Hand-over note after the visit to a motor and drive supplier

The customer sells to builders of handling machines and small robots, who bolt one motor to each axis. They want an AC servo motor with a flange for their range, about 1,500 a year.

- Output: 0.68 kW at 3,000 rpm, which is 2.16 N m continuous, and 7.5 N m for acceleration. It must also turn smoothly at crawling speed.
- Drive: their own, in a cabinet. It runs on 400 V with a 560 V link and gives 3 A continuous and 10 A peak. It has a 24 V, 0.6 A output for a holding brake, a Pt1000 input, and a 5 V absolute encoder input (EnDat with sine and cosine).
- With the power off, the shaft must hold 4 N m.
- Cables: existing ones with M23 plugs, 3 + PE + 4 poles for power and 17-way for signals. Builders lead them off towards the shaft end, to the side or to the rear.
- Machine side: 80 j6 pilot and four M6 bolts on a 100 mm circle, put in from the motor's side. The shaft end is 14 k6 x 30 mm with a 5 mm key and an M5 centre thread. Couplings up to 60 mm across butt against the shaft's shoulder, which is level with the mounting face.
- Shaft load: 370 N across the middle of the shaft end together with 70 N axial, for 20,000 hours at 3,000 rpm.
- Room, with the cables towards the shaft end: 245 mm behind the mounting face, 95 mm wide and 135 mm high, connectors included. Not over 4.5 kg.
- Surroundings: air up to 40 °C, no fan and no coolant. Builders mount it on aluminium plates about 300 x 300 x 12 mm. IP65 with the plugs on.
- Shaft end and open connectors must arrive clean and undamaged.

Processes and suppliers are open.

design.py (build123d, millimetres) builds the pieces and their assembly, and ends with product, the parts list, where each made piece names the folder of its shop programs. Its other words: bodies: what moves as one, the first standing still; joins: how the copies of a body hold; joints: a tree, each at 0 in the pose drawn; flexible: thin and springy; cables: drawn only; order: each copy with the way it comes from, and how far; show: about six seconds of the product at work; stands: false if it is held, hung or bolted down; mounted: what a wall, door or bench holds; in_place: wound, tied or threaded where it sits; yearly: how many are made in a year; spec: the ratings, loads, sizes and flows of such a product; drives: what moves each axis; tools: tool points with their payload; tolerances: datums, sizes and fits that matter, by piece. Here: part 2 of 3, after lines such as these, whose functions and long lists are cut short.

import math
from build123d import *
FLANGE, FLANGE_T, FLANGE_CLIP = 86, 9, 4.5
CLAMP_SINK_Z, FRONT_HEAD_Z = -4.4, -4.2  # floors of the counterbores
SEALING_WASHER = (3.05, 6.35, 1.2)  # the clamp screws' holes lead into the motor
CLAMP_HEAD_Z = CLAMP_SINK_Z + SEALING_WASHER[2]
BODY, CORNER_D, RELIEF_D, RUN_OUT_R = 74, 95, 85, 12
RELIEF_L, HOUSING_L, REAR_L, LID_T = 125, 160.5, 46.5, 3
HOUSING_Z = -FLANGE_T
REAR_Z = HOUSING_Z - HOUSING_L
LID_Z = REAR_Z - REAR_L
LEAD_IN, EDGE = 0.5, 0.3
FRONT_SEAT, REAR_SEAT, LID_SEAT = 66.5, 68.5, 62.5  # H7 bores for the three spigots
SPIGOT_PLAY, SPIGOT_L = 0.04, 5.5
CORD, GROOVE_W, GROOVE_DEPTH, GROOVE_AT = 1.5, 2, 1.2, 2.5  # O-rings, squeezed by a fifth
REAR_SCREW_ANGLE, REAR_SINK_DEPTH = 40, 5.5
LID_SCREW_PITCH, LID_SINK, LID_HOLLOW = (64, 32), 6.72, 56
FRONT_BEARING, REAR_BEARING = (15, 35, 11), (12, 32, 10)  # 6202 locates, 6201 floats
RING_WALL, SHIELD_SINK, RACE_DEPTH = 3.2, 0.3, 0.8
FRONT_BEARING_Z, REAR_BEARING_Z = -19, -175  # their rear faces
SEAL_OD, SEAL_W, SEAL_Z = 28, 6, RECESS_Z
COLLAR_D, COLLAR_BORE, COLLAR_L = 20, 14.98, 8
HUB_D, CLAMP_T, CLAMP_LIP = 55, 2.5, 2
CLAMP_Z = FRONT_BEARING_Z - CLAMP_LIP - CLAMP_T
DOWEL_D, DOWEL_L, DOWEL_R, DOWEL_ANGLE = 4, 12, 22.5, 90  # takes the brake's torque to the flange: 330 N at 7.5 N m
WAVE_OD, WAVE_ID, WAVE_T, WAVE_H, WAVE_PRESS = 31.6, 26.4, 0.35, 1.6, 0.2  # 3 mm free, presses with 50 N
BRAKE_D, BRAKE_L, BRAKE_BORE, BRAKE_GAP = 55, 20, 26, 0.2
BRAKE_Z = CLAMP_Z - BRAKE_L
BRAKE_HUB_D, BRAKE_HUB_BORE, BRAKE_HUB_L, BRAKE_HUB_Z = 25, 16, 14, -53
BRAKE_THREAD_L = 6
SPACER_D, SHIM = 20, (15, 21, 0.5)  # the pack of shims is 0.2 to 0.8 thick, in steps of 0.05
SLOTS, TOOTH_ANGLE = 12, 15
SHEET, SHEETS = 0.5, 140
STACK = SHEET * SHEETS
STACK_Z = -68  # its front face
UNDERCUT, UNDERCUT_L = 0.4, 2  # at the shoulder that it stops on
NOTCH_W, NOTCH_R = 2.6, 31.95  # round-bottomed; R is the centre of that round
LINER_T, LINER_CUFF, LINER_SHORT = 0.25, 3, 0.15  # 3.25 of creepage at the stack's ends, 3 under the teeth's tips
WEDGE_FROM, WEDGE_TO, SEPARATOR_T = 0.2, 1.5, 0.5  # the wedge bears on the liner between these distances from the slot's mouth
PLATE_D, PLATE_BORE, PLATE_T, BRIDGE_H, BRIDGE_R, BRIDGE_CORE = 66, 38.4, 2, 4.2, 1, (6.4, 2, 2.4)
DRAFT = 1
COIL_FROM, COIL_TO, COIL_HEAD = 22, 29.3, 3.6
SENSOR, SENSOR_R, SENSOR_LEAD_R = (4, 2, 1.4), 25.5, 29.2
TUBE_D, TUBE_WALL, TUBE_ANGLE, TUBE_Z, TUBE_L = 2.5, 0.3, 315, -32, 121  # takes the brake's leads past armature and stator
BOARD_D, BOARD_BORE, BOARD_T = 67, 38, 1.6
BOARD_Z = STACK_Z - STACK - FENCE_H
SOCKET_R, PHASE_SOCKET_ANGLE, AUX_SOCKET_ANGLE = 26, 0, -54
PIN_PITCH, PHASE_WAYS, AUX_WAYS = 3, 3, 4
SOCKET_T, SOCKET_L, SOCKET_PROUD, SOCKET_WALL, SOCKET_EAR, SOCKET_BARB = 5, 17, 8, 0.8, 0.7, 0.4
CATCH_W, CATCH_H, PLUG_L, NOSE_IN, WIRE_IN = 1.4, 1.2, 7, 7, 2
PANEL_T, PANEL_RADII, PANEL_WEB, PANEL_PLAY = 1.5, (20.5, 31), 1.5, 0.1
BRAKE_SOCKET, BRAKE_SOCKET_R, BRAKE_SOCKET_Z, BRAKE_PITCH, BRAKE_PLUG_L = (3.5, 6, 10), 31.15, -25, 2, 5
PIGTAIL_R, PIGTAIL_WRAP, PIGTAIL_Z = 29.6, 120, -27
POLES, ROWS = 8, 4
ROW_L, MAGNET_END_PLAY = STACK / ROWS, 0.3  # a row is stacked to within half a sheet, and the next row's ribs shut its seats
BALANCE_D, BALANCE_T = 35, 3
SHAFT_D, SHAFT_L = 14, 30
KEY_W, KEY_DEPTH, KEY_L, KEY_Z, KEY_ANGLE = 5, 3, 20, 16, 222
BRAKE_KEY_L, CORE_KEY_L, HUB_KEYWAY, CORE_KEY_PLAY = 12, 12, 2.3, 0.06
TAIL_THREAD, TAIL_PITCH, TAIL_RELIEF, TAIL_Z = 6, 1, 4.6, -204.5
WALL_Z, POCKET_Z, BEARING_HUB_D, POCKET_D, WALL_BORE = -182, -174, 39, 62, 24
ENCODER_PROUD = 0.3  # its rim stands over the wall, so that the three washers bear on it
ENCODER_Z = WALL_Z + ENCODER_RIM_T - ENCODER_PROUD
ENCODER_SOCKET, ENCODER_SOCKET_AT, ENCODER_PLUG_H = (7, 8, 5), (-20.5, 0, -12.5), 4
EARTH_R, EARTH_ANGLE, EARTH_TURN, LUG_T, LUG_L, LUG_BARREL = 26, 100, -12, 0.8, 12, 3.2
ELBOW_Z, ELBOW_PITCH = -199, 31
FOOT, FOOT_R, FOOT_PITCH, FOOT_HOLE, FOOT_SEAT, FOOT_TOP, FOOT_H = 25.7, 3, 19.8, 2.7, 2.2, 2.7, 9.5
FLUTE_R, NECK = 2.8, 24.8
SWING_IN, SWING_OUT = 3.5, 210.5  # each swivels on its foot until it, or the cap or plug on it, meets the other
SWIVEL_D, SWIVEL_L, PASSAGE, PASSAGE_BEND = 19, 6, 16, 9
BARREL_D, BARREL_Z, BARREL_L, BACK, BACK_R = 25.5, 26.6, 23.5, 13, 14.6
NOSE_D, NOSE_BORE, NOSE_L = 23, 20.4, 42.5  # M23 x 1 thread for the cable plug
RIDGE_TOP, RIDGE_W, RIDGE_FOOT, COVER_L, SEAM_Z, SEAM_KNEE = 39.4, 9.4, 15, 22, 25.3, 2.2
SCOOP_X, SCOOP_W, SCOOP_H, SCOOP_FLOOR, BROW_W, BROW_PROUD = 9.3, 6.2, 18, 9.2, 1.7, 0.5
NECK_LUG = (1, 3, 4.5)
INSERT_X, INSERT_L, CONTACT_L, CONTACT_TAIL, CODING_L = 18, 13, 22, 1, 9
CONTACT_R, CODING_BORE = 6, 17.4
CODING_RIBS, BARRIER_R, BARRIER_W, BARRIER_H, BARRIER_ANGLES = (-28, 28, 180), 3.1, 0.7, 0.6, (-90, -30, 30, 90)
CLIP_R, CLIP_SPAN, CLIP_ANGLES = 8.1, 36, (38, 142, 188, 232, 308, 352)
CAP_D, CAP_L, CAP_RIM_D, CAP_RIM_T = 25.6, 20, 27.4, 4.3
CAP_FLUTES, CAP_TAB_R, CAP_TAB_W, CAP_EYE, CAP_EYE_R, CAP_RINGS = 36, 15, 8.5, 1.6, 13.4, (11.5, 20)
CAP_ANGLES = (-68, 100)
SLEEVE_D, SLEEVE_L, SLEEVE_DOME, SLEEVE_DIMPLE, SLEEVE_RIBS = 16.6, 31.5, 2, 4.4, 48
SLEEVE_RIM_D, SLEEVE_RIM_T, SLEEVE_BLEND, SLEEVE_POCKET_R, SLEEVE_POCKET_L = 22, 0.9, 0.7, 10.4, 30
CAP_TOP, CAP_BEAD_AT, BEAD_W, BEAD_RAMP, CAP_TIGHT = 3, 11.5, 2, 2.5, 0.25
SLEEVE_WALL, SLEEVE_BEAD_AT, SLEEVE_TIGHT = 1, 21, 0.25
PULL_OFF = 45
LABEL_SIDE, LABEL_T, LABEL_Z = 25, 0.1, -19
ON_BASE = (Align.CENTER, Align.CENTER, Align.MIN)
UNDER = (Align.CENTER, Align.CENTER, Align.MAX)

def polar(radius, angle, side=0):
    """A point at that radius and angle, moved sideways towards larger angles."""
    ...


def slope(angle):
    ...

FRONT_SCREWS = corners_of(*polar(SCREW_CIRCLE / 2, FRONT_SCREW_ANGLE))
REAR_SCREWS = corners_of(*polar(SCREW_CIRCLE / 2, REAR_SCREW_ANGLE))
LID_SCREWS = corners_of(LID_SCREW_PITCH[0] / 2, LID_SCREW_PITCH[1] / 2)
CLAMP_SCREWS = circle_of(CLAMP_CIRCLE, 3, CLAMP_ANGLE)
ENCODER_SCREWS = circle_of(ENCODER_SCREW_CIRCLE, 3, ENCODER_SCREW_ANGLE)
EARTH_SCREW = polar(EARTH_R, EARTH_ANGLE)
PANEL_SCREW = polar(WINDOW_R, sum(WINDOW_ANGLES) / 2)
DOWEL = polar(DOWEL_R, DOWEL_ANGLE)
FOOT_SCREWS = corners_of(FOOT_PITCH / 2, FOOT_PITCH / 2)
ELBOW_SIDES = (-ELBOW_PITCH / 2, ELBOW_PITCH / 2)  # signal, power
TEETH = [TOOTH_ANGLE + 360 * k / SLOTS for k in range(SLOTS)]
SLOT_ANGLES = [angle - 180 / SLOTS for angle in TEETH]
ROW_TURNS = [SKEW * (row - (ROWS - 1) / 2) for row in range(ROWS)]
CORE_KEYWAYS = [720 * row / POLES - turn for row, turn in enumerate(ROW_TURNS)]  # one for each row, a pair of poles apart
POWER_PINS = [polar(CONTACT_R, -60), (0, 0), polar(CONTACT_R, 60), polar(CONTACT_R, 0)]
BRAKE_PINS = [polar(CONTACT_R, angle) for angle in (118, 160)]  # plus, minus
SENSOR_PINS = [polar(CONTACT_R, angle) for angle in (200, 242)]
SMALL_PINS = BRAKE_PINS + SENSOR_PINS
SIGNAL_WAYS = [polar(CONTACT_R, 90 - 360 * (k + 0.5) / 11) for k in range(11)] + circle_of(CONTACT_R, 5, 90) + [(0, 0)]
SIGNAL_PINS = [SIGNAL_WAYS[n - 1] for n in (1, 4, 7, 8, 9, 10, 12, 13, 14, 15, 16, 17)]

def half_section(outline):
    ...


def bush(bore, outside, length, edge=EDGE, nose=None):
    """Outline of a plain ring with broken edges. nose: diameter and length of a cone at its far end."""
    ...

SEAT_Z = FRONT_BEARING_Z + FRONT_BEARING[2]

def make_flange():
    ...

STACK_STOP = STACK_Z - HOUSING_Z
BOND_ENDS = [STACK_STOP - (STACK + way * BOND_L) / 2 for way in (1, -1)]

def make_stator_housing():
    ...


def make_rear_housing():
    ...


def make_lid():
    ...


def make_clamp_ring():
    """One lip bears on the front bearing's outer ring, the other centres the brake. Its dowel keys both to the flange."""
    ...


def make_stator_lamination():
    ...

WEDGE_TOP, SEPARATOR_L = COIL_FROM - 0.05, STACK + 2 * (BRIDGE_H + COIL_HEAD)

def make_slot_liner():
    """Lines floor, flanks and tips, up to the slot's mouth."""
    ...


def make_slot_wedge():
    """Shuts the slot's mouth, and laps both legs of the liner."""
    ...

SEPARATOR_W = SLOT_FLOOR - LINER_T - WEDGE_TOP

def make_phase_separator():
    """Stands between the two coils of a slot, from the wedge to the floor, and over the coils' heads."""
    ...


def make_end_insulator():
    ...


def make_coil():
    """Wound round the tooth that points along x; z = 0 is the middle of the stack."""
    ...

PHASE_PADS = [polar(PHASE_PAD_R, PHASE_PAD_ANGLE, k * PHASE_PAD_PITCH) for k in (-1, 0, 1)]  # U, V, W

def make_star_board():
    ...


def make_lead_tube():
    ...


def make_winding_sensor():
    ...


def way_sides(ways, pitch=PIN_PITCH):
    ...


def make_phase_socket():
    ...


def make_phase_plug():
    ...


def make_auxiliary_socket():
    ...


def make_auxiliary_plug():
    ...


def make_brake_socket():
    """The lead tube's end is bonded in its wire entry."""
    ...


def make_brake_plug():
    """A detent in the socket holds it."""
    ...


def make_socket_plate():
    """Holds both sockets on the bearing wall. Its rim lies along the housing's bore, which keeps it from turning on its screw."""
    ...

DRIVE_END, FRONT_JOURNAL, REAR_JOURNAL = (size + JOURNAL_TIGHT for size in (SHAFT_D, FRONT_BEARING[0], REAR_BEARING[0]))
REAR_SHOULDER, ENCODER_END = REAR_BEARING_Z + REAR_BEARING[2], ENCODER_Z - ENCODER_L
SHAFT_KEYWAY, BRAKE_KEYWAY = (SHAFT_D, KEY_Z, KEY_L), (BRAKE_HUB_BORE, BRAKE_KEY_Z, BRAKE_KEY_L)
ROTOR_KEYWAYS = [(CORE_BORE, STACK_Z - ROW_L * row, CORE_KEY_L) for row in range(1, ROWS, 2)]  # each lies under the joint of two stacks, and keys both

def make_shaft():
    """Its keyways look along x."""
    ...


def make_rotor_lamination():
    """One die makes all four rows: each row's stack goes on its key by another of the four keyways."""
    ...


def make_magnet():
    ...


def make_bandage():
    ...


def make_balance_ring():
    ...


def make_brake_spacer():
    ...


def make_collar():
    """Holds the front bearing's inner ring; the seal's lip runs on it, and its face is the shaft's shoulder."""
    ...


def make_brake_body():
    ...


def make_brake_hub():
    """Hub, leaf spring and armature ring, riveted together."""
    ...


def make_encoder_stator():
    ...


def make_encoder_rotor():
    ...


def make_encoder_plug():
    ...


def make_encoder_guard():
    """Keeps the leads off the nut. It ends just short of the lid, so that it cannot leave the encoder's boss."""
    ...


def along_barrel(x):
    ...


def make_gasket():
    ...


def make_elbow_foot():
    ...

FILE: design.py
def elbow_shell():
    """Body and cover as one, before the seam parts them."""
    with BuildPart(mode=Mode.PRIVATE) as brow:  # the raised rim over each scoop
        with BuildSketch(Plane.XZ):
            with Locations((SCOOP_X, BARREL_Z)):
                SlotOverall(SCOOP_H + 2 * BROW_W, SCOOP_W + 2 * BROW_W, rotation=90)
        extrude(amount=BARREL_D, both=True)
        with BuildSketch(along_barrel(0)):
            Circle(BARREL_D / 2 + BROW_PROUD)
            with Locations((0, 2)):
                Rectangle(2 * BARREL_D, BARREL_D, align=(Align.CENTER, Align.MIN), mode=Mode.INTERSECT)
        extrude(amount=BARREL_L, mode=Mode.INTERSECT)
    with BuildPart(mode=Mode.PRIVATE) as shell:
        with BuildSketch(along_barrel(-BACK)):
            Circle(BARREL_D / 2)
        extrude(amount=BACK + BARREL_L + 1)
        chamfer(shell.edges().group_by(Axis.X)[-1], 1)
        with BuildSketch(along_barrel(-BACK)):
            top = RIDGE_TOP - BARREL_Z
            Polygon((-RIDGE_FOOT / 2, top - 3), (RIDGE_FOOT / 2, top - 3), (RIDGE_W / 2, top + 0.2), (-RIDGE_W / 2, top + 0.2), align=None)
        extrude(amount=BACK + BARREL_L - 0.5)
        with BuildSketch():  # the back is rounded about an upright axis
            with Locations((BACK_R - BACK, 0)):
                Circle(BACK_R)
                Rectangle(NOSE_L, 2 * BACK_R, align=(Align.MIN, Align.CENTER))
        extrude(amount=2 * BARREL_Z, mode=Mode.INTERSECT)
        with BuildSketch(Plane.XY.offset(FOOT_H)):
            Circle(NECK / 2)
            with Locations(*FOOT_SCREWS):
                Circle(FLUTE_R - 0.3, mode=Mode.SUBTRACT)
        extrude(amount=BARREL_Z - FOOT_H)
        with Locations((0, 0, FOOT_H)):
            Cylinder((SWIVEL_D - SPIGOT_PLAY) / 2, SWIVEL_L, align=UNDER)
        add(brow.part)
        with Locations((COVER_L - 5.5, 0, RIDGE_TOP)):
            Cylinder(2.2, 0.6, align=ON_BASE)
        with BuildSketch(along_barrel(BARREL_L)):
            Circle(NOSE_D / 2 - 0.7)
        extrude(amount=2)
        with BuildSketch(along_barrel(BARREL_L + 2)):
            Circle(NOSE_D / 2)
        extrude(amount=NOSE_L - BARREL_L - 2)
        chamfer(shell.edges().group_by(Axis.X)[-1], LEAD_IN)
        with BuildSketch(Plane.XY.offset(BARREL_Z)):  # round-bottomed scoops let a driver down to the front screws
            with GridLocations(0, 2 * (SCOOP_FLOOR + SCOOP_W), 1, 2):
                with Locations((SCOOP_X, 0)):
                    SlotOverall(2 * SCOOP_W, SCOOP_W, rotation=90)
        extrude(amount=SCOOP_H / 2 + BROW_PROUD, both=True, mode=Mode.SUBTRACT)
        with Locations((FOOT / 2 - NECK_LUG[0] / 2, 0, FOOT_H)):
            Box(*NECK_LUG, align=ON_BASE)
        with BuildLine(Plane.XZ) as way_through:
            FilletPolyline((0, 0), (0, BARREL_Z), (INSERT_X, BARREL_Z), radius=PASSAGE_BEND)
        with BuildSketch():
            Circle(PASSAGE / 2)
        sweep(path=way_through.line, mode=Mode.SUBTRACT)
        with BuildSketch(along_barrel(INSERT_X)):
            Circle(NOSE_BORE / 2)
        extrude(amount=NOSE_L, mode=Mode.SUBTRACT)
    return shell.part


def cover_side():
    """All that lies above the seam."""
    rise = SEAM_KNEE + BACK + 1
    near, far = SCOOP_X - SCOOP_W / 2 + 0.2, SCOOP_X + SCOOP_W / 2 - 0.2
    hook = [(near, SEAM_Z), (near, SEAM_Z + 4.5), (far - 1.5, SEAM_Z + 8.5), (far, SEAM_Z + 7), (far, SEAM_Z)]  # inside the scoop
    with BuildPart(mode=Mode.PRIVATE) as side:
        with BuildSketch(Plane.XZ):
            Polygon((-BACK - 1, SEAM_Z - rise), (SEAM_KNEE, SEAM_Z), *hook, (COVER_L, SEAM_Z), (COVER_L, 2 * BARREL_Z), (-BACK - 1, 2 * BARREL_Z), align=None)
        extrude(amount=BARREL_D, both=True)
        with BuildSketch(along_barrel(INSERT_X - 3)):  # the body's tube runs on under the cover
            Circle(NOSE_D / 2)
        extrude(amount=NOSE_L, mode=Mode.SUBTRACT)
    return side.part


def make_elbow_body():
    shell, side = elbow_shell(), cover_side()
    with BuildPart() as body:
        add(shell)
        add(side, mode=Mode.SUBTRACT)
    return body.part


def make_elbow_cover():
    shell, side = elbow_shell(), cover_side()
    with BuildPart() as cover:
        add(shell)
        add(side, mode=Mode.INTERSECT)
    return cover.part


def make_power_insert():
    with BuildPart() as insert:
        Cylinder(NOSE_BORE / 2, INSERT_L + CODING_L, align=ON_BASE)
        with BuildSketch(Plane.XY.offset(INSERT_L)):
            Circle(CODING_BORE / 2 + 0.3)
            for angle in CODING_RIBS:
                with PolarLocations(CODING_BORE / 2 + 0.3, 1, angle):
                    Rectangle(1.6, 5, mode=Mode.SUBTRACT)
        extrude(amount=CODING_L, mode=Mode.SUBTRACT)
        with BuildSketch(Plane.XY.offset(INSERT_L)):  # low barriers between the power pins
            for angle in BARRIER_ANGLES:
                Rectangle(CODING_BORE / 2 + LEAD_IN, BARRIER_W, rotation=angle, align=(Align.MIN, Align.CENTER))
            Circle(BARRIER_R)
            Circle(BARRIER_R - BARRIER_W, mode=Mode.SUBTRACT)
        extrude(amount=BARRIER_H)
        with Locations(*POWER_PINS):
            Hole(1)
        with Locations(*SMALL_PINS):
            Hole(0.5)
    return insert.part


def make_signal_insert():
    with BuildPart() as insert:
        Cylinder(NOSE_BORE / 2, INSERT_L, align=ON_BASE)
        with BuildSketch(Plane.XY.offset(INSERT_L)):
            Circle(CONTACT_R + 0.5)
            with Locations(*SIGNAL_WAYS[:11]):
                Circle(1.6)
            for angle in CLIP_ANGLES:  # the insert's clips stand round its face
                SlotArc(Edge.make_circle(CLIP_R, start_angle=angle - CLIP_SPAN / 2, end_angle=angle + CLIP_SPAN / 2), BARRIER_W)
        extrude(amount=1)
        with Locations(*SIGNAL_WAYS):
            Hole(0.5)
    return insert.part


def make_coding_ring():
    with BuildPart() as ring:
        with BuildSketch():
            Circle(NOSE_BORE / 2)
            Circle(CODING_BORE / 2, mode=Mode.SUBTRACT)
            with Locations((0, CODING_BORE / 2)):
                Rectangle(2, 1.4, mode=Mode.SUBTRACT)
        extrude(amount=CODING_L)
    return ring.part


def contact(diameter):
    with BuildPart() as pin:
        Cylinder(diameter / 2, CONTACT_L, align=ON_BASE)
        fillet(pin.edges().group_by(Axis.Z)[-1], 0.4 * diameter)
    return pin.part


def make_power_contact():
    return contact(2)


def make_signal_contact():
    return contact(1)


# Transport covers and label

def bead_in(bore, grip, z):
    """Outline of a gripping bead in a bore: a long ramp from the mouth, a land and a short ramp."""
    return [(bore, z - BEAD_W / 4 - BEAD_RAMP), (grip, z - BEAD_W / 4), (grip, z + BEAD_W / 4), (bore, z + BEAD_W / 2)]


def make_dust_cap():
    """Its mouth lies on z = 0; a bead in its thin skirt grips the M23 thread."""
    skirt, depth = CAP_L - CAP_RIM_T, CAP_L - CAP_TOP
    bead = bead_in(NOSE_D + 0.12, NOSE_D - CAP_TIGHT, CAP_BEAD_AT)
    with BuildPart() as cap:
        with BuildSketch(Plane.XY.offset(skirt)):
            Circle(CAP_RIM_D / 2)
            with PolarLocations(CAP_RIM_D / 2 + 0.25, CAP_FLUTES - 5, 1080 / CAP_FLUTES, 360 - 1800 / CAP_FLUTES):
                Circle(0.65, mode=Mode.SUBTRACT)
            Polygon((CAP_TAB_R, -CAP_TAB_W / 2), (CAP_TAB_R, CAP_TAB_W / 2), polar(CAP_RIM_D / 2 - 0.2, 26), polar(CAP_RIM_D / 2 - 0.2, -26), align=None)
            with Locations((CAP_EYE_R + 0.1, 0)):  # eye for a lanyard
                Circle(CAP_EYE / 2, mode=Mode.SUBTRACT)
        extrude(amount=CAP_RIM_T, taper=DRAFT)
        revolve(half_section([(0, 0), (CAP_D - 0.8, 0), (CAP_D - 0.45, EDGE), (CAP_D, skirt), (0, skirt)]), Axis.Z)
        revolve(half_section([(0, 0), (NOSE_D + 0.45, 0), *bead, (NOSE_D, depth), (0, depth)]), Axis.Z, mode=Mode.SUBTRACT)
        fillet(cap.edges().filter_by(GeomType.CIRCLE).filter_by_position(Axis.Z, depth - 0.01, depth + 0.01), LEAD_IN)
        with BuildSketch(Plane.XY.offset(CAP_L)):  # a sunk ring keeps the top's wall thin
            Circle(CAP_RINGS[1] / 2)
            Circle(CAP_RINGS[0] / 2, mode=Mode.SUBTRACT)
        extrude(amount=-0.8, mode=Mode.SUBTRACT)
        fillet(cap.edges(Select.LAST).group_by(Axis.Z)[0], EDGE)
    return cap.part


def make_shaft_sleeve():
    """The pocket for the key looks along x; it lets the wall spring open where a bead grips the shaft."""
    lean = 2 * slope(0.6)
    tip = SLEEVE_D - lean * SLEEVE_L
    with BuildPart() as sleeve:
        for z in (0, SLEEVE_L):
            with BuildSketch(Plane.XY.offset(z)):
                crest = (SLEEVE_D - lean * z) / 2
                Polygon(*[polar(crest - 0.15 * (k % 2), 180 * k / SLEEVE_RIBS) for k in range(2 * SLEEVE_RIBS)], align=None)
        loft(ruled=True)
        revolve(half_section([(0, SLEEVE_L), (tip - 0.4, SLEEVE_L), (tip - 4, SLEEVE_L + 1.4, -2),
                              (SLEEVE_DIMPLE, SLEEVE_L + SLEEVE_DOME), (0, SLEEVE_L + SLEEVE_DOME - EDGE)]), Axis.Z)
        Cylinder(SLEEVE_RIM_D / 2, SLEEVE_RIM_T, align=ON_BASE)
        with Locations((0, 0, SLEEVE_RIM_T)):  # the ribs rise from a blend
            Cone(SLEEVE_D / 2 + SLEEVE_BLEND, SLEEVE_D / 2 + 0.1, SLEEVE_BLEND, align=ON_BASE)
        with BuildPart(mode=Mode.PRIVATE) as pocket:
            with BuildSketch():
                Rectangle(SLEEVE_POCKET_R, KEY_W + 0.8 + 2 * SLEEVE_WALL, align=(Align.MIN, Align.CENTER))
            extrude(amount=SLEEVE_POCKET_L, taper=0.6)
            fillet(pocket.edges().group_by(Axis.Z)[-1].sort_by(Axis.X)[-1], 2.5)
        add(pocket.part)
        with BuildSketch():
            Rectangle(SLEEVE_POCKET_R - SLEEVE_WALL + 0.1, KEY_W + 0.8, align=(Align.MIN, Align.CENTER))
        extrude(amount=KEY_Z + KEY_L / 2 + 1, taper=0.6, mode=Mode.SUBTRACT)
        bead = bead_in(DRIVE_END + 0.2, DRIVE_END - SLEEVE_TIGHT, SLEEVE_BEAD_AT)
        revolve(half_section([(0, 0), (DRIVE_END + 0.7, 0), *bead, (DRIVE_END, SHAFT_L), (DRIVE_END - 3, SLEEVE_L + 0.2), (0, SLEEVE_L + 0.8)]), Axis.Z, mode=Mode.SUBTRACT)
    return sleeve.part


def make_label():
    with BuildPart() as label:
        with BuildSketch() as outline:
            RegularPolygon(LABEL_SIDE / math.sqrt(3) + 0.6, 3, rotation=180)
            fillet(outline.vertices(), 1)
        extrude(amount=LABEL_T)
    return label.part


# Standard parts

def screw(thread, length, head, height, drive):
    """A socket cap, countersunk socket or cross-recess pan head screw."""
    with BuildPart() as part:
        Cylinder(thread / 2, length, align=UNDER)
        chamfer(part.edges().group_by(Axis.Z)[0], 0.12 * thread)
        if drive == "sunk":
            Cone(thread / 2, head / 2, height, align=UNDER)
        else:
            Cylinder(head / 2, height, align=ON_BASE)
            fillet(part.edges().group_by(Axis.Z)[-1], (0.55 if drive == "cross" else 0.1) * height)
        with BuildSketch(Plane.XY.offset(0 if drive == "sunk" else height)):
            if drive == "cross":
                Rectangle(0.55 * head, 0.13 * head)
                Rectangle(0.13 * head, 0.55 * head)
            else:
                RegularPolygon(round(0.7 * thread) / 2, 6, major_radius=False)
        extrude(amount=-0.55 * height, mode=Mode.SUBTRACT)
    return part.part


def make_flange_screw():
    return screw(4, 12, 7, 4, "socket")


def make_housing_screw():
    return screw(4, 50, 7, 4, "socket")


def make_clamp_screw():
    return screw(3, 25, 5.6, 2.4, "cross")


def make_encoder_screw():
    return screw(3, 8, 5.6, 2.4, "cross")


def make_plate_screw():
    return screw(3, 8, 5.6, 2.4, "cross")


def make_earth_screw():
    return screw(4, 8, 7, 4, "socket")


def make_foot_screw():
    return screw(2.5, 6, 5, 2.1, "cross")


def make_lid_screw():
    return screw(3, 10, LID_SINK, 1.86, "sunk")


LOCK_WASHER_T, CLAMP_WASHER_T = 1.2, 1


def make_lock_washer():
    with BuildPart() as washer:
        Cylinder(3.5, LOCK_WASHER_T, align=ON_BASE)
        Hole(2.05)
        with Locations(Location((3.5, 0, LOCK_WASHER_T / 2), (30, 0, 0))):
            Box(3.5, 0.25, 4 * LOCK_WASHER_T, mode=Mode.SUBTRACT)
    return washer.part


def make_clamp_washer():
    with BuildPart() as washer:
        Cylinder(4.5, CLAMP_WASHER_T, align=ON_BASE)
        Hole(1.6)
    return washer.part


def flat_ring(bore, outside, thickness):
    with BuildPart() as ring:
        Cylinder(outside / 2, thickness, align=ON_BASE)
        Hole(bore / 2)
    return ring.part


def make_sealing_washer():
    return flat_ring(*SEALING_WASHER)


def make_brake_shim():
    return flat_ring(*SHIM)


def make_brake_dowel():
    with BuildPart() as pin:
        Cylinder(DOWEL_D / 2, DOWEL_L, align=ON_BASE)
        chamfer(pin.edges().filter_by(GeomType.CIRCLE), DOWEL_D / 10)
    return pin.part


def make_encoder_nut():
    with BuildPart() as nut:
        with BuildSketch():
            RegularPolygon(5, 6, major_radius=False)
        extrude(amount=7)
        revolve(half_section([(TAIL_THREAD, 0), (10, 0), (12, 0.8), (12, 4.4), (10, 5.2), (9.4, 5.2), (9.4, 6.3), (8, 7), (TAIL_THREAD, 7)]), Axis.Z, mode=Mode.INTERSECT)
    return nut.part


def make_earth_lug():
    with BuildPart() as lug:
        with BuildSketch():
            Circle(4)
            Rectangle(7.2, LUG_BARREL - 0.4, align=(Align.MIN, Align.CENTER))
            Circle(2.15, mode=Mode.SUBTRACT)
        extrude(amount=LUG_T)
        with BuildSketch(Plane.YZ.offset(7)):
            with Locations((0, LUG_BARREL / 2)):
                Circle(LUG_BARREL / 2)
                Circle(LUG_BARREL / 2 - LUG_T + 0.05, mode=Mode.SUBTRACT)
        extrude(amount=LUG_L - 7)
    return lug.part


def key(length):
    with BuildPart() as part:
        with BuildSketch():
            SlotOverall(length, KEY_W)
        extrude(amount=KEY_W)
        chamfer(part.edges().group_by(Axis.Z)[0] + part.edges().group_by(Axis.Z)[-1], EDGE)
    return part.part


def make_shaft_key():
    return key(KEY_L)


def make_brake_key():
    return key(BRAKE_KEY_L)


def make_rotor_key():
    return key(CORE_KEY_L)


def ball_radius(bore, outside):
    return (outside - bore) / 4 - RING_WALL + RACE_DEPTH


def inner_ring(bore, outside, width):
    with BuildPart() as ring:
        revolve(half_section(bush(bore, bore + 2 * RING_WALL, width)), Axis.Z)
        with Locations((0, 0, width / 2)):
            Torus((bore + outside) / 4, ball_radius(bore, outside) + 0.05, mode=Mode.SUBTRACT)
    return ring.part


def outer_ring(bore, outside, width):
    """With balls and shields."""
    race, shield = outside - 2 * RING_WALL, bore + 2 * RING_WALL + 0.1
    with BuildPart() as ring:
        revolve(half_section([*bush(race, outside, width)[1:5], (race, width), (race, width - SHIELD_SINK), (shield, width - SHIELD_SINK),
                              (shield, SHIELD_SINK), (race, SHIELD_SINK), (race, 0)]), Axis.Z)
        with Locations((0, 0, width / 2)):
            Torus((bore + outside) / 4, ball_radius(bore, outside))
    return ring.part


def make_front_bearing_inner():
    return inner_ring(*FRONT_BEARING)


def make_front_bearing_outer():
    return outer_ring(*FRONT_BEARING)


def make_rear_bearing_inner():
    return inner_ring(*REAR_BEARING)


def make_rear_bearing_outer():
    return outer_ring(*REAR_BEARING)


def make_wave_washer():
    wave, turns = (WAVE_H + WAVE_PRESS - WAVE_T) / 2, range(0, 360, 10)
    rims = [Edge.make_spline([(*polar(d / 2, a), wave + wave * math.cos(math.radians(3 * a))) for a in turns], periodic=True) for d in (WAVE_ID, WAVE_OD)]
    with BuildPart() as washer:
        extrude(Face.make_surface_from_curves(*rims), amount=WAVE_T, dir=(0, 0, 1))
    return washer.part


def make_shaft_seal():
    """Its closed face lies on z = 0, the lip and its spring point inward."""
    with BuildPart() as seal:
        revolve(half_section([(COLLAR_D + 1.6, 0), (SEAL_OD - 0.6, 0), (SEAL_OD, 0.6), (SEAL_OD, SEAL_W - 0.6), (SEAL_OD - 0.6, SEAL_W), (SEAL_OD - 2.4, SEAL_W), (SEAL_OD - 2.4, 1.6),
                              (COLLAR_D + 3, 1.6), (COLLAR_D + 2.6, 3), (COLLAR_D + 4, 3.6), (COLLAR_D + 4, 5.2), (COLLAR_D + 2.4, 5.6), (COLLAR_D, 4.3), (COLLAR_D + 1.6, 1.7)]), Axis.Z)
    return seal.part


def o_ring(seat):
    with BuildPart() as ring:
        Torus((seat - 2.5 + CORD) / 2, CORD / 2)
    return ring.part


def make_flange_o_ring():
    return o_ring(FRONT_SEAT)


def make_housing_o_ring():
    return o_ring(REAR_SEAT)


def make_lid_o_ring():
    return o_ring(LID_SEAT)


# Places

AXIS_H = FLANGE / 2
MOTOR = Plane((0, 0, AXIS_H), x_dir=(0, 1, 0), z_dir=(1, 0, 0)).location
ROTOR = MOTOR * Rot(0, 0, KEY_ANGLE)
ELBOWS = SIGNAL_ELBOW, POWER_ELBOW = [Pos(ELBOW_Z, side, AXIS_H + BODY / 2) for side in ELBOW_SIDES]


def forward(z, x=0, y=0):
    return MOTOR * Pos(x, y, z)


def backward(z, x=0, y=0):
    return forward(z, x, y) * Rot(0, 180, 0)


def turning(z):
    return ROTOR * Pos(0, 0, z)


def in_barrel(elbow, x, across=0, up=0):
    return elbow * along_barrel(x).location * Pos(across, up)


def on_wall(angle):
    return forward(WALL_Z - SOCKET_PROUD) * Rot(0, 0, angle) * Pos(SOCKET_R, 0) * Rot(0, 180, 0)


def in_keyway(diameter, z, _):
    return turning(z) * Pos(diameter / 2 - KEY_DEPTH, 0) * Rot(0, 90, 0)


def in_slot(angle):
    return forward(STACK_Z - STACK - LINER_CUFF) * Rot(0, 0, angle)


def between_coils(angle):
    return forward(STACK_Z - STACK / 2) * Rot(0, 0, angle) * Plane((WEDGE_TOP + SEPARATOR_W / 2, -SEPARATOR_T / 2, 0), x_dir=(0, 0, 1), z_dir=(0, 1, 0)).location

PHASE_PLACE, AUX_PLACE = on_wall(PHASE_SOCKET_ANGLE), on_wall(AUX_SOCKET_ANGLE)
BRAKE_SOCKET_PLACE = forward(BRAKE_SOCKET_Z, *polar(BRAKE_SOCKET_R, TUBE_ANGLE)) * Rot(0, 0, TUBE_ANGLE + 180)
SENSOR_PLACE = forward(STACK_Z - STACK - BRIDGE_H - COIL_HEAD - SENSOR[2]) * Rot(0, 0, TUBE_ANGLE) * Pos(SENSOR_R, 0)
LUG_PLACE = forward(WALL_Z, *EARTH_SCREW) * Rot(0, 0, EARTH_TURN) * Rot(180, 0, 0)
ENCODER_PLUG_PLACE = forward(ENCODER_Z) * Pos(ENCODER_SOCKET_AT) * Pos(-1, ENCODER_SOCKET[1] / 2)
REAR_HEAD_Z = LID_Z + REAR_SINK_DEPTH
CONTACT_X = INSERT_X - CONTACT_TAIL

if __name__ == "__main__":
    stator_lamination, rotor_lamination, magnet, coil, liner = make_stator_lamination(), make_rotor_lamination(), make_magnet(), make_coil(), make_slot_liner()
    insulator, balance_ring, lock_washer, clamp_washer = make_end_insulator(), make_balance_ring(), make_lock_washer(), make_clamp_washer()
    flange_screw, housing_screw, clamp_screw = make_flange_screw(), make_housing_screw(), make_clamp_screw()
    encoder_screw, foot_screw, lid_screw = make_encoder_screw(), make_foot_screw(), make_lid_screw()
    gasket, foot, elbow_body, elbow_cover, dust_cap = make_gasket(), make_elbow_foot(), make_elbow_body(), make_elbow_cover(), make_dust_cap()
    power_contact, signal_contact, sealing_washer = make_power_contact(), make_signal_contact(), make_sealing_washer()
    wedge, separator, rotor_key = make_slot_wedge(), make_phase_separator(), make_rotor_key()
    assembly = Compound(children=[
        forward(HOUSING_Z) * make_stator_housing(),  # Stator housing-1
        forward(0) * make_flange(),  # Flange-1
        forward(REAR_Z) * make_rear_housing(),  # Rear housing-1
        forward(LID_Z) * make_lid(),  # Lid-1
        forward(HOUSING_Z - GROOVE_AT) * make_flange_o_ring(),  # Flange O-ring-1
        forward(REAR_Z + GROOVE_AT) * make_housing_o_ring(),  # Housing O-ring-1
        forward(LID_Z + GROOVE_AT) * make_lid_o_ring(),  # Lid O-ring-1
        *[forward(FRONT_HEAD_Z, *at) * flange_screw for at in FRONT_SCREWS],  # Flange screw
        *[backward(REAR_HEAD_Z, *at) * lock_washer for at in REAR_SCREWS],  # Lock washer
        *[backward(REAR_HEAD_Z - LOCK_WASHER_T, *at) * housing_screw for at in REAR_SCREWS],  # Housing screw
        *[backward(LID_Z - LID_T, *at) * lid_screw for at in LID_SCREWS],  # Lid screw
        *[forward(STACK_Z - SHEET * (k + 1)) * stator_lamination for k in range(SHEETS)],  # Stator lamination
        *[in_slot(angle) * liner for angle in SLOT_ANGLES],  # Slot liner
        *[in_slot(angle) * wedge for angle in SLOT_ANGLES],  # Slot wedge
        *[between_coils(angle) * separator for angle in SLOT_ANGLES],  # Phase separator
        forward(STACK_Z) * insulator,  # End insulator-1
        backward(STACK_Z - STACK) * insulator,  # End insulator-2
        *[forward(STACK_Z - STACK / 2) * Rot(0, 0, angle) * coil for angle in TEETH],  # Coil
        SENSOR_PLACE * make_winding_sensor(),  # Winding sensor-1
        backward(BOARD_Z) * make_star_board(),  # Star board-1
        forward(TUBE_Z, *polar(NOTCH_R, TUBE_ANGLE)) * make_lead_tube(),  # Lead tube-1
        forward(WALL_Z - PANEL_T) * make_socket_plate(),  # Socket plate-1
        backward(WALL_Z - PANEL_T, *PANEL_SCREW) * make_plate_screw(),  # Plate screw-1
        PHASE_PLACE * make_phase_socket(),  # Phase socket-1
        PHASE_PLACE * make_phase_plug(),  # Phase plug-1
        AUX_PLACE * make_auxiliary_socket(),  # Auxiliary socket-1
        AUX_PLACE * make_auxiliary_plug(),  # Auxiliary plug-1
        BRAKE_SOCKET_PLACE * make_brake_socket(),  # Brake socket-1
        BRAKE_SOCKET_PLACE * make_brake_plug(),  # Brake plug-1
        turning(0) * make_shaft(),  # Shaft-1
        turning(STACK_Z) * balance_ring,  # Balance ring-1
        turning(STACK_Z - STACK - BALANCE_T) * balance_ring,  # Balance ring-2
        *[turning(STACK_Z - SHEET * (k + 1)) * Rot(0, 0, -CORE_KEYWAYS[k * ROWS // SHEETS]) * rotor_lamination for k in range(SHEETS)],  # Rotor lamination
        *[turning(STACK_Z - ROW_L * (row + 1) + MAGNET_END_PLAY / 2) * Rot(0, 0, 360 * pole / POLES + ROW_TURNS[row]) * magnet for row in range(ROWS) for pole in range(POLES)],  # Magnet
        turning(STACK_Z - STACK) * make_bandage(),  # Bandage-1
        in_keyway(*SHAFT_KEYWAY) * make_shaft_key(),  # Shaft key-1
        in_keyway(*BRAKE_KEYWAY) * make_brake_key(),  # Brake key-1
        *[in_keyway(*keyway) * rotor_key for keyway in ROTOR_KEYWAYS],  # Rotor key
        turning(BRAKE_HUB_Z) * make_brake_hub(),  # Brake hub-1
        forward(BRAKE_Z) * make_brake_body(),  # Brake body-1
        turning(BRAKE_HUB_Z + BRAKE_HUB_L) * make_brake_spacer(),  # Brake spacer-1
        turning(FRONT_BEARING_Z - SHIM[2]) * make_brake_shim(),  # Brake shim-1
        forward(CLAMP_Z) * make_clamp_ring(),  # Clamp ring-1
        forward(CLAMP_Z + (CLAMP_T - DOWEL_L) / 2, *DOWEL) * make_brake_dowel(),  # Brake dowel-1
        *[forward(CLAMP_SINK_Z, *at) * sealing_washer for at in CLAMP_SCREWS],  # Sealing washer
        *[forward(CLAMP_HEAD_Z, *at) * clamp_screw for at in CLAMP_SCREWS],  # Clamp screw
        turning(FRONT_BEARING_Z) * make_front_bearing_inner(),  # Front bearing inner-1
        forward(FRONT_BEARING_Z) * make_front_bearing_outer(),  # Front bearing outer-1
        turning(SEAT_Z) * make_collar(),  # Collar-1
        backward(SEAL_Z) * make_shaft_seal(),  # Shaft seal-1
        turning(REAR_BEARING_Z) * make_rear_bearing_inner(),  # Rear bearing inner-1
        forward(REAR_BEARING_Z) * make_rear_bearing_outer(),  # Rear bearing outer-1
        forward(REAR_BEARING_Z - WAVE_H) * make_wave_washer(),  # Wave washer-1
        forward(ENCODER_Z) * make_encoder_stator(),  # Encoder stator-1
        turning(ENCODER_Z) * make_encoder_rotor(),  # Encoder rotor-1
        turning(ENCODER_END) * Rot(0, 180, 0) * make_encoder_nut(),  # Encoder nut-1
        *[backward(WALL_Z - ENCODER_PROUD, *at) * clamp_washer for at in ENCODER_SCREWS],  # Clamp washer
        *[backward(WALL_Z - ENCODER_PROUD - CLAMP_WASHER_T, *at) * encoder_screw for at in ENCODER_SCREWS],  # Encoder screw
        ENCODER_PLUG_PLACE * make_encoder_plug(),  # Encoder plug-1
        backward(ENCODER_END) * make_encoder_guard(),  # Encoder guard-1
        LUG_PLACE * make_earth_lug(),  # Earth lug-1
        LUG_PLACE * Pos(0, 0, LUG_T) * lock_washer,  # Lock washer-5
        LUG_PLACE * Pos(0, 0, LUG_T + LOCK_WASHER_T) * make_earth_screw(),  # Earth screw-1
        *[elbow * gasket for elbow in ELBOWS],  # Gasket
        *[elbow * foot for elbow in ELBOWS],  # Elbow foot
        *[elbow * elbow_body for elbow in ELBOWS],  # Elbow body
        *[elbow * elbow_cover for elbow in ELBOWS],  # Elbow cover
        *[elbow * Pos(*at, FOOT_SEAT) * foot_screw for elbow in ELBOWS for at in FOOT_SCREWS],  # Foot screw
        in_barrel(SIGNAL_ELBOW, INSERT_X) * make_signal_insert(),  # Signal insert-1
        in_barrel(SIGNAL_ELBOW, INSERT_X + INSERT_L) * make_coding_ring(),  # Coding ring-1
        in_barrel(POWER_ELBOW, INSERT_X) * make_power_insert(),  # Power insert-1
        *[in_barrel(POWER_ELBOW, CONTACT_X, *at) * power_contact for at in POWER_PINS],  # Power contact
        *[in_barrel(SIGNAL_ELBOW, CONTACT_X, *at) * signal_contact for at in SIGNAL_PINS],  # Signal contact
        *[in_barrel(POWER_ELBOW, CONTACT_X, *at) * signal_contact for at in SMALL_PINS],  # Signal contact
        *[in_barrel(elbow, NOSE_L + CAP_TOP - CAP_L) * Rot(0, 0, angle) * dust_cap for elbow, angle in zip(ELBOWS, CAP_ANGLES)],  # Dust cap
        turning(0) * make_shaft_sleeve(),  # Shaft sleeve-1
        Pos(LABEL_Z, 0, AXIS_H + BODY / 2) * make_label(),  # Label-1
    ])


# Leads

def point(place, x=0, y=0, z=0):
    return (place * Pos(x, y, z)).position


def rounded(body, d, corners, radius=0):
    """Points of a wire that runs straight between its corners, and round each at three diameters' radius or more."""
    ways = [(b - a).normalized() for a, b in zip(corners, corners[1:])]
    through = [(corners[0], ways[0])]
    for corner, before, after in zip(corners[1:], ways, ways[1:]):
        reach = max(3.2 * d, radius) * slope(before.get_angle(after) / 2)
        through += [(corner - before * reach, before), (corner + after * reach, after)]
    through.append((corners[-1], ways[-1]))
    return [[body, [round(v, 2) for v in at], [round(v, 3) for v in way]] for at, way in through]


def lead(d, colour, *corners):
    return {"d": d, "finish": f"{colour} plastic", "through": rounded("frame", d, corners)}


def lead_to_pin(d, colour, elbow, pin, depth, *corners):
    """It rises from that depth under the foot, twists freely in the swivel, and follows the elbow's bend to its contact."""
    (across, up), place = pin, ELBOWS[elbow]
    below = [*corners, point(place, -up, across, -depth), point(place, -up, across, LEAD_RISE - depth)]
    above = [point(place, -up, across, FOOT_H), point(place, -up, across, BARREL_Z + up), point(place, CONTACT_X, across, BARREL_Z + up)]
    return {"d": d, "finish": f"{colour} plastic", "through": rounded("frame", d, below)[:-1] + rounded(ELBOW_BODIES[elbow], d, above, PASSAGE_BEND + up)[1:]}


def into_socket(place, side):
    """The last two corners of a lead that ends in one of the sockets on the wall."""
    return point(place, 0, side, -SOCKET_L - 3), point(place, 0, side, WIRE_IN - SOCKET_L)


def out_of_plug(place, side, back):
    return point(place, 0, side, PLUG_L - WIRE_IN), point(place, 0, side, PLUG_L + back)


def winding_lead(k, colour):
    """Soldered in the star board."""
    return lead(1.6, colour, *(point(backward(BOARD_Z), *PHASE_PADS[k], z) for z in (0, BOARD_T + 4)), *into_socket(PHASE_PLACE, PHASE_SIDES[k]))


def phase_lead(k, colour):
    return lead_to_pin(1.6, colour, POWER, POWER_PINS[k], PHASE_DEPTHS[k], *out_of_plug(PHASE_PLACE, PHASE_SIDES[k], PHASE_LOOPS[k]))


def auxiliary_lead(side, pin, colour):
    """It rises past the encoder's guard, behind the phase leads."""
    start, turn = out_of_plug(AUX_PLACE, side, AUX_LOOP)
    return lead_to_pin(1.1, colour, POWER, pin, AUX_DEPTH, start, turn, Vector(turn.X, AUX_PASS + 0.75 * side, AXIS_H))


def tube_lead(way, side, colour):
    """From the socket at the front, through the tube, to the auxiliary socket."""
    inside = polar(NOTCH_R, TUBE_ANGLE, way * (TUBE_D / 4 - TUBE_WALL / 2))
    return lead(0.85, colour, point(MOTOR, *inside, TUBE_Z), point(MOTOR, *inside, TUBE_Z - TUBE_L - 2), *into_socket(AUX_PLACE, side))


def brake_lead(way, colour):
    """The brake's own lead lies a third of the way round its body, well ahead of the armature."""
    start, end = PIGTAIL_Z - way * 0.55, BRAKE_SOCKET_Z + BRAKE_PLUG_L + 3.4 - way * 0.55
    arc = [point(MOTOR, *polar(PIGTAIL_R, TUBE_ANGLE + PIGTAIL_WRAP * (1 - k / 6)), start + (end - start) * k / 5) for k in range(6)]
    plug_end = [point(BRAKE_SOCKET_PLACE, 0, -way * BRAKE_PITCH / 2, z) for z in (end - BRAKE_SOCKET_Z, BRAKE_PLUG_L - WIRE_IN)]
    return lead(0.85, colour, point(MOTOR, *polar(BRAKE_D / 2, TUBE_ANGLE + PIGTAIL_WRAP, 2), start), *arc, *plug_end)


def sensor_lead(way, side, colour):
    start, out = (point(SENSOR_PLACE, x, way * SENSOR[1] / 4, SENSOR[2] / 2) for x in (SENSOR[0] / 2, SENSOR_LEAD_R - SENSOR_R))
    return lead(0.5, colour, start, out, Vector(BOARD_Z - BOARD_T - 1, out.Y, out.Z), *into_socket(AUX_PLACE, side))


def encoder_lead(k, pin, colour):
    x, z = (k % 3 - 1) * 1.2, (1.5 - k // 3) * 1.1
    return lead_to_pin(0.7, colour, SIGNAL, pin, 13, point(ENCODER_PLUG_PLACE, x, ENCODER_PLUG_H, z), point(ENCODER_PLUG_PLACE, x, ENCODER_PLUG_H + 2, z))


SIGNAL, POWER, ELBOW_BODIES, LEAD_RISE = 0, 1, ("signal elbow", "power elbow"), 5
BY_ROWS = sorted(SIGNAL_PINS, key=lambda pin: pin[1])
ENCODER_WAYS = [pin for row in range(0, len(BY_ROWS), 3) for pin in sorted(BY_ROWS[row:row + 3])]
PHASE_SIDES, PHASE_LOOPS, PHASE_DEPTHS = way_sides(PHASE_WAYS)[::-1], (7.5, 8, 9), (16, 13, 13)
AUX_LOOP, AUX_PASS, AUX_DEPTH, EARTH_RUN = 11, 16, 17, 14.5
BRAKE_SIDES, SENSOR_SIDES = way_sides(AUX_WAYS)[:1:-1], way_sides(AUX_WAYS)[1::-1]
PHASE_COLOURS, BRAKE_COLOURS, SENSOR_COLOURS, PAIR = ("black", "brown", "grey"), ("red", "blue"), ("white", "yellow"), (1, -1)
EARTH_TURNS = point(LUG_PLACE, LUG_L + EARTH_RUN, 0, LUG_BARREL / 2)
EARTH_LEAD = lead_to_pin(1.6, "green", POWER, POWER_PINS[3], AXIS_H + BODY / 2 - EARTH_TURNS.Z, point(LUG_PLACE, LUG_L - 4, 0, LUG_BARREL / 2), EARTH_TURNS)


def copies(name, count):
    return [f"{name}-{k + 1}" for k in range(count)]


def bought(name, material, finish, grams, **more):
    return {"bought": name, "material": material, "finish": finish, "grams": grams, **more}


def put(names, way, travel):
    return {"put": [names] if isinstance(names, str) else names, "from": list(way), "travel": travel}


def stacked(sheets):
    return [{"put": sheets[:1]}, *[put(sheet, REAR, 2) for sheet in sheets[1:]]]


def swivel(elbow, swing):
    """Turned once by hand, against the receptacle's own friction ring."""
    name = ELBOW_BODIES[elbow]
    return {"name": name, "type": "hinge", "on": "frame", "moves": name, "at": list(point(ELBOWS[elbow], z=FOOT_H)), "axis": list(ABOVE),
            "range": swing, "holds_by": [f"Elbow foot-{elbow + 1}", f"Elbow body-{elbow + 1}"]}


def transport_cover(name, on, place, pair):
    """It only sticks there, and is pulled off before the motor runs."""
    return {"name": name, "type": "slide", "on": on, "moves": name, "at": [round(v, 2) for v in place.position], "axis": list(FRONT),
            "range": [0, PULL_OFF], "loose": True, "holds_by": pair}


def outward(angle):
    return (0, *(round(v, 4) for v in polar(1, angle)))


FRONT, REAR, ABOVE = (1, 0, 0), (-1, 0, 0), (0, 0, 1)
BLACK_PAINT, BLACK_PLASTIC = "#3b3535 paint", "#1c1919 plastic"
STATOR_SHEETS, ROTOR_SHEETS = copies("Stator lamination", SHEETS), copies("Rotor lamination", SHEETS)
BOND_FROM, BOND_TO = (round((STACK_STOP - end) / SHEET) for end in BOND_ENDS[::-1])  # the sheets that lie over the groove
COILS, LINERS, MAGNETS = copies("Coil", SLOTS), copies("Slot liner", SLOTS), copies("Magnet", POLES * ROWS)
WEDGES, SEPARATORS = copies("Slot wedge", SLOTS), copies("Phase separator", SLOTS)
ROTOR_KEYS = copies("Rotor key", len(ROTOR_KEYWAYS))
WALL_SOCKETS = ["Phase socket-1", "Auxiliary socket-1"]
SIGNAL_CONTACTS = copies("Signal contact", len(SIGNAL_PINS) + len(SMALL_PINS))
BRAKE = "permanent-magnet holding brake 4.5 N m, released by 24 V DC 12 W, 55 x 30, bore 16, with dowel hole"
ENCODER = "bearingless absolute encoder 37 mm in resolver size 15, EnDat with sine and cosine, 5 V 0.15 A, bore 8, with 12-way keyed plug"
RECEPTACLE = "M23 rotatable angled receptacle with flange, insert and crimp contacts, 630 V 20 A, IP67"
PHASE_CONNECTOR = "keyed and latched wire-to-wire connector for panel mounting, 3 mm pitch, 3 ways, 600 V 8.5 A, 125 C"
AUX_CONNECTOR = "keyed and latched wire-to-wire connector for panel mounting, 3 mm pitch, 4 ways, 600 V 5 A, 125 C"
BRAKE_CONNECTOR = "keyed slim wire-to-wire connector, 2 mm pitch, 2 ways, 125 V 2 A, 125 C"
SIGNAL_SIDE = ["Elbow body-1", "Elbow cover-1", "Signal insert-1", "Coding ring-1", *SIGNAL_CONTACTS[:len(SIGNAL_PINS)]]
POWER_SIDE = ["Elbow body-2", "Elbow cover-2", "Power insert-1", *copies("Power contact", len(POWER_PINS)), *SIGNAL_CONTACTS[len(SIGNAL_PINS):]]

product = {
    "name": "AC servo motor with flange, 0.68 kW, 3000 rpm",
    "yearly": 1500,
    "pieces": {
        "Stator housing": {"folder": "stator_housing", "material": "aluminium 6063-T6", "finish": BLACK_PAINT},
        "Flange": {"folder": "flange", "material": "aluminium 6061-T6", "finish": "aluminium"},
        "Rear housing": {"folder": "rear_housing", "material": "aluminium 6063-T6", "finish": BLACK_PAINT, "inside": "aluminium"},
        "Lid": {"folder": "lid", "material": "aluminium 6063-T6", "finish": BLACK_PAINT},
        "Clamp ring": {"folder": "clamp_ring", "material": "free-cutting steel 11SMnPb30", "finish": "zinc steel"},
        "Stator lamination": {"folder": "stator_lamination", "material": "electrical steel M400-50A", "finish": "steel"},
        "Slot liner": {"folder": "slot_liner", "material": "PET film faced with aramid", "finish": "#efe9d8 plastic", "flexible": True},  # a film, which is pinched to go in
        "Phase separator": {"folder": "phase_separator", "material": "PET film faced with aramid", "finish": "#efe9d8 plastic", "flexible": True},
        "Slot wedge": {"folder": "slot_wedge", "material": "glass fibre epoxy laminate G11", "finish": "#b9b47a plastic"},
        "Lead tube": {"folder": "lead_tube", "material": "glass fibre epoxy laminate G11", "finish": "#b9b47a plastic"},
        "Socket plate": {"folder": "socket_plate", "material": "stainless steel 304", "finish": "stainless steel"},
        "End insulator": {"folder": "end_insulator", "material": "PPS-GF40", "finish": "#e6dcc0 plastic"},  # class F, and V0 by nature
        "Star board": {"folder": "star_board", "material": "FR4", "finish": "green"},
        "Shaft": {"folder": "shaft", "material": "steel C45", "finish": "bright steel",
                  "threads": [{"male": True, "d": TAIL_THREAD, "pitch": TAIL_PITCH, "from": [0, 0, TAIL_Z], "to": [0, 0, ENCODER_END]}]},
        "Rotor lamination": {"folder": "rotor_lamination", "material": "electrical steel M400-50A", "finish": "steel"},
        "Balance ring": {"folder": "balance_ring", "material": "brass C360", "finish": "brass"},
        "Brake spacer": {"folder": "brake_spacer", "material": "free-cutting steel 11SMnPb30", "finish": "blackened steel"},
        "Collar": {"folder": "collar", "material": "stainless steel 420", "finish": "stainless steel"},
        "Encoder guard": {"folder": "encoder_guard", "material": "PA66, heat-stabilised", "finish": "white plastic"},
        "Gasket": {"folder": "gasket", "material": "rubber FKM", "finish": "black rubber"},
        "Dust cap": {"folder": "dust_cap", "material": "LDPE", "finish": BLACK_PLASTIC, "flexible": True},  # only its skirt stretches, by 1%
        "Shaft sleeve": {"folder": "shaft_sleeve", "material": "LDPE", "finish": "#2a2525 plastic", "flexible": True},
        "Coil": bought("enamelled copper winding wire 0.5 mm, class F, 56 turns, 0.89 ohm", "copper", "copper", 18),
        "Magnet": bought("sintered NdFeB magnet N38SH, loaf section, 17.2 x 11 x 3.2", "neodymium", "nickel", 4.2),  # north and south in turn round the rotor
        "Bandage": bought("glass fibre banding tape with epoxy, wound 0.3 thick", "glass fibre", "#c9c48a plastic", 4.5),
        "Winding sensor": bought("Pt1000 winding temperature sensor, head and leads with reinforced insulation, 4 kV, 200 C", "ceramic", "white plastic", 0.04),
        "Brake body": bought(BRAKE, "steel", "zinc steel", 235, threads=[
            {"male": False, "d": 3, "pitch": 0.5, "from": [*at, BRAKE_L], "to": [*at, BRAKE_L - BRAKE_THREAD_L]} for at in CLAMP_SCREWS]),
        "Brake hub": bought(BRAKE, "steel", "blackened steel", 85),
        "Encoder stator": bought(ENCODER, "aluminium", "aluminium", 40),
        "Encoder rotor": bought(ENCODER, "steel", "steel", 20),
        "Encoder plug": bought(ENCODER, "PA6", "white plastic", 0.3),
        "Phase socket": bought(PHASE_CONNECTOR, "PA6-GF30 V0", "black plastic", 1.2),
        "Phase plug": bought(PHASE_CONNECTOR, "PA6-GF30 V0", "black plastic", 0.9),
        "Auxiliary socket": bought(AUX_CONNECTOR, "PA6-GF30 V0", "black plastic", 1.5),
        "Auxiliary plug": bought(AUX_CONNECTOR, "PA6-GF30 V0", "black plastic", 1.2),
        "Brake socket": bought(BRAKE_CONNECTOR, "PA6-GF30 V0", "black plastic", 0.25),
        "Brake plug": bought(BRAKE_CONNECTOR, "PA6-GF30 V0", "black plastic", 0.2),
        "Elbow foot": bought(RECEPTACLE, "zinc", BLACK_PAINT, 15),
        "Elbow body": bought(RECEPTACLE, "zinc", BLACK_PAINT, 38),  # its threaded nose is bare nickel under the cap
        "Elbow cover": bought(RECEPTACLE, "zinc", BLACK_PAINT, 24),
        "Signal insert": bought(RECEPTACLE, "PBT", "#e3d3ae plastic", 4),
        "Coding ring": bought(RECEPTACLE, "PBT", "#6b7a2a plastic", 1),
        "Power insert": bought(RECEPTACLE, "PA6", "#7d1f18 plastic", 5),
        "Power contact": bought(RECEPTACLE, "brass", "gold", 0.6),
        "Signal contact": bought(RECEPTACLE, "brass", "gold", 0.15),
        # Both bearings are ordered 2Z, with clearance C3 and polyurea grease for 150 C
        "Front bearing inner": {"bought": "BEARING 6202"},
        "Front bearing outer": {"bought": "BEARING 6202"},
        "Rear bearing inner": {"bought": "BEARING 6201"},
        "Rear bearing outer": {"bought": "BEARING 6201"},
        "Wave washer": bought("wave spring washer for bearing 6201, 31.6 x 26.4 x 0.35, 3 mm free, 50 N", "spring steel", "bright steel", 0.65, flexible=True),
        "Shaft seal": bought("rotary shaft seal 20 x 28 x 6, type A, FKM", "rubber FKM", "#7a2c22 rubber", 4),
        "Flange O-ring": {"bought": "ORING 64x1.5", "material": "rubber FKM"},
        "Housing O-ring": {"bought": "ORING 66x1.5", "material": "rubber FKM"},
        "Lid O-ring": {"bought": "ORING 60x1.5", "material": "rubber FKM"},
        "Shaft key": bought("parallel key DIN6885 A 5 x 5 x 20, steel C45", "steel C45", "bright steel", 3.7),
        "Brake key": bought("parallel key DIN6885 A 5 x 5 x 12, steel C45", "steel C45", "bright steel", 2.1),
        "Rotor key": bought("parallel key DIN6885 A 5 x 5 x 12, steel C45", "steel C45", "bright steel", 2.1),
        "Brake dowel": {"bought": "ISO2338 4x12"},
        "Brake shim": bought("shim ring 15 x 21 x 0.5, steel, DIN 988", "steel", "bright steel", 0.67),
        "Flange screw": {"bought": "ISO4762 M4x12", "finish": "blackened steel"},
        "Housing screw": {"bought": "ISO4762 M4x50", "finish": "blackened steel"},
        "Clamp screw": {"bought": "ISO7045 M3x25", "finish": "zinc steel"},
        "Encoder screw": {"bought": "ISO7045 M3x8", "finish": "zinc steel"},
        "Plate screw": {"bought": "ISO7045 M3x8", "finish": "zinc steel"},
        "Earth screw": {"bought": "ISO4762 M4x8", "finish": "zinc steel"},
        "Foot screw": {"bought": "ISO7045 M2.5x6", "finish": "blackened steel"},
        "Lid screw": {"bought": "ISO10642 M3x10", "finish": "blackened steel"},
        "Encoder nut": {"bought": "ISO7040 M6"},
        "Lock washer": bought("spring lock washer M4, DIN 7980, square section, 4.1 x 7 x 1.2", "zinc steel", "zinc steel", 0.19),
        "Clamp washer": bought("heavy washer DIN 7349 M3, 3.2 x 9 x 1, 200 HV", "zinc steel", "zinc steel", 0.44),
        "Sealing washer": bought("bonded seal 6BA for M3, 3.05 x 6.35 x 1.2, steel ring with FKM lip", "zinc steel", "zinc steel", 0.18),
        "Earth lug": bought("uninsulated earth lug DIN 46234 4-1, M4, for 0.5 to 1 mm2", "copper, tinned", "tin", 0.55),
        "Label": bought("self-adhesive warning triangle, hot surface, 25 mm", "PET", "#ecdcae plastic", 0.04),
    },
    "bodies": {
        "frame": ["Stator housing-1"],
        "rotor": ["Shaft-1", *ROTOR_SHEETS, *MAGNETS, "Bandage-1", "Balance ring-1", "Balance ring-2", "Shaft key-1", "Brake key-1", *ROTOR_KEYS, "Brake hub-1", "Brake spacer-1",
                  "Brake shim-1", "Front bearing inner-1", "Rear bearing inner-1", "Collar-1", "Encoder rotor-1", "Encoder nut-1"],
        "signal elbow": SIGNAL_SIDE, "power elbow": POWER_SIDE,
        "sleeve": ["Shaft sleeve-1"], "signal cap": ["Dust cap-1"], "power cap": ["Dust cap-2"],
    },
    "joins": [
        *[[sheet, "Stator housing-1", "press"] for sheet in STATOR_SHEETS[round(UNDERCUT_L / SHEET):BOND_FROM] + STATOR_SHEETS[BOND_TO:]],  # shrunk in at 150 C
        *[[sheet, "Stator housing-1", "glue"] for sheet in STATOR_SHEETS[BOND_FROM + 1:BOND_TO - 1]],  # one-part epoxy for 155 C, cured at 120 C
        *[[sheet, "Shaft-1", "press"] for sheet in ROTOR_SHEETS],  # the soft sheet sets a little at its bore; key and balance rings lock it
        *[[a, b, "glue"] for stack in (STATOR_SHEETS, ROTOR_SHEETS) for a, b in zip(stack, stack[1:])],  # bonding varnish
        ["End insulator-1", STATOR_SHEETS[0], "glue"], ["End insulator-2", STATOR_SHEETS[-1], "glue"],  # pegged, wound on and varnished
        *[[liner, name, "glue"] for names in (COILS, WEDGES, SEPARATORS) for liner, name in zip(LINERS, names)],  # impregnating varnish
        *[["Lead tube-1", name, "glue"] for name in copies("End insulator", 2)], ["Brake socket-1", "Lead tube-1", "glue"],
        *[[coil, "End insulator-1", "tie"] for coil in COILS],  # wound round the tooth and both insulators
        *[[coil, "Star board-1", "solder"] for coil in COILS],
        ["Winding sensor-1", COILS[TEETH.index(TUBE_ANGLE)], "glue"],
        ["Star board-1", "End insulator-2", "glue"],  # epoxy on the fence, so that no lead pulls on the coils' tails
        *[[name, "Socket plate-1", "snap"] for name in WALL_SOCKETS],
        ["Phase plug-1", "Phase socket-1", "snap"], ["Auxiliary plug-1", "Auxiliary socket-1", "snap"],  # their latches
        *[[name, ROTOR_SHEETS[SHEETS * (2 * (k // POLES) + 1) // (2 * ROWS)], "glue"] for k, name in enumerate(MAGNETS)],
        *[["Bandage-1", name, "glue"] for name in MAGNETS],
        *[[name, "Shaft-1", "press"] for name in ("Balance ring-1", "Balance ring-2", "Shaft key-1", "Brake key-1", *ROTOR_KEYS, "Front bearing inner-1", "Rear bearing inner-1", "Collar-1")],
        ["Brake dowel-1", "Clamp ring-1", "press"], ["Shaft seal-1", "Flange-1", "press"], ["Encoder guard-1", "Encoder stator-1", "press"],
        ["Label-1", "Stator housing-1", "glue"],
    ],
    "joints": [
        {"name": "shaft", "type": "hinge", "on": "frame", "moves": "rotor", "at": [0, 0, AXIS_H], "axis": list(FRONT)},
        swivel(SIGNAL, [-SWING_OUT, SWING_IN]), swivel(POWER, [-SWING_IN, SWING_OUT]),
        transport_cover("sleeve", "rotor", MOTOR, ["Shaft sleeve-1", "Shaft-1"]),
        transport_cover("signal cap", "signal elbow", in_barrel(SIGNAL_ELBOW, NOSE_L), ["Dust cap-1", "Elbow body-1"]),
        transport_cover("power cap", "power elbow", in_barrel(POWER_ELBOW, NOSE_L), ["Dust cap-2", "Elbow body-2"]),
    ],
    "drives": [{"joint": "shaft", "by": ["Coil-1", "Magnet-1"], "rated": 2.16, "peak": 7.5, "speed": 18000, "brake": True}],
    "tools": [{"on": "Shaft-1", "at": [SHAFT_L / 2, 0, AXIS_H], "payload_kg": 37.7}],

    # All rails come from the drive in its cabinet, which fuses them, and whose stop circuit cuts the phases and lets the brake close.
    # The leads have ETFE insulation; those in the elbows are long enough to twist with them, and are drawn without that slack
    # Phases: 400 V AC, 2.4 A rated, 8.5 A peak: power elbow's 2 mm pins 1, 4 and 3, 0.75 mm2 leads, phase plug and socket, leads soldered in the star board, coils.
    # Earth: the power elbow's pin 2, by a green and yellow lead to a lug and screw of its own on the bare bearing wall.
    # Brake: 24 V DC, 0.5 A from the drive's brake output: BRAKE_PINS, auxiliary plug and socket, lead tube, brake socket and plug, brake.
    # Winding sensor: 1 mA from the drive's temperature input: SENSOR_PINS, auxiliary plug and socket, the sensor's own two leads.
    # Brake and sensor have no copper on the board. Their leads are insulated for 600 V, and share a glass-silicone sleeve from tube to socket, which is not drawn
    # Encoder: 5 V DC, 0.15 A from the drive's feedback input: signal elbow, twelve leads (supply, sense, clock, data, sine, cosine), encoder plug.
    "cables": [
        *[route(k, colour) for route in (phase_lead, winding_lead) for k, colour in enumerate(PHASE_COLOURS)],
        EARTH_LEAD,
        *map(auxiliary_lead, BRAKE_SIDES, BRAKE_PINS, BRAKE_COLOURS), *map(tube_lead, PAIR, BRAKE_SIDES, BRAKE_COLOURS), *map(brake_lead, PAIR, BRAKE_COLOURS),
        *map(auxiliary_lead, SENSOR_SIDES, SENSOR_PINS, SENSOR_COLOURS), *map(sensor_lead, PAIR, SENSOR_SIDES, SENSOR_COLOURS),
        *[encoder_lead(k, pin, colour) for k, (pin, colour) in enumerate(zip(ENCODER_WAYS, ("blue", "white", "brown", "violet", "grey", "red") * 2))],
    ],
    # Screws without a lock washer get thread locker. The encoder's are tightened to 0.35 N m, its nut to 3 N m.
    "order": [
        {"group": "clamp ring", "steps": [{"put": ["Clamp ring-1"]}, put("Brake dowel-1", FRONT, 15)]},
        {"group": "flange", "steps": [{"put": ["Flange-1"]}, put("Flange O-ring-1", REAR, 15)]},
        *[{"group": f"rotor stack {row + 1}", "steps": stacked(ROTOR_SHEETS[SHEETS * row // ROWS:SHEETS * (row + 1) // ROWS])} for row in range(ROWS)],
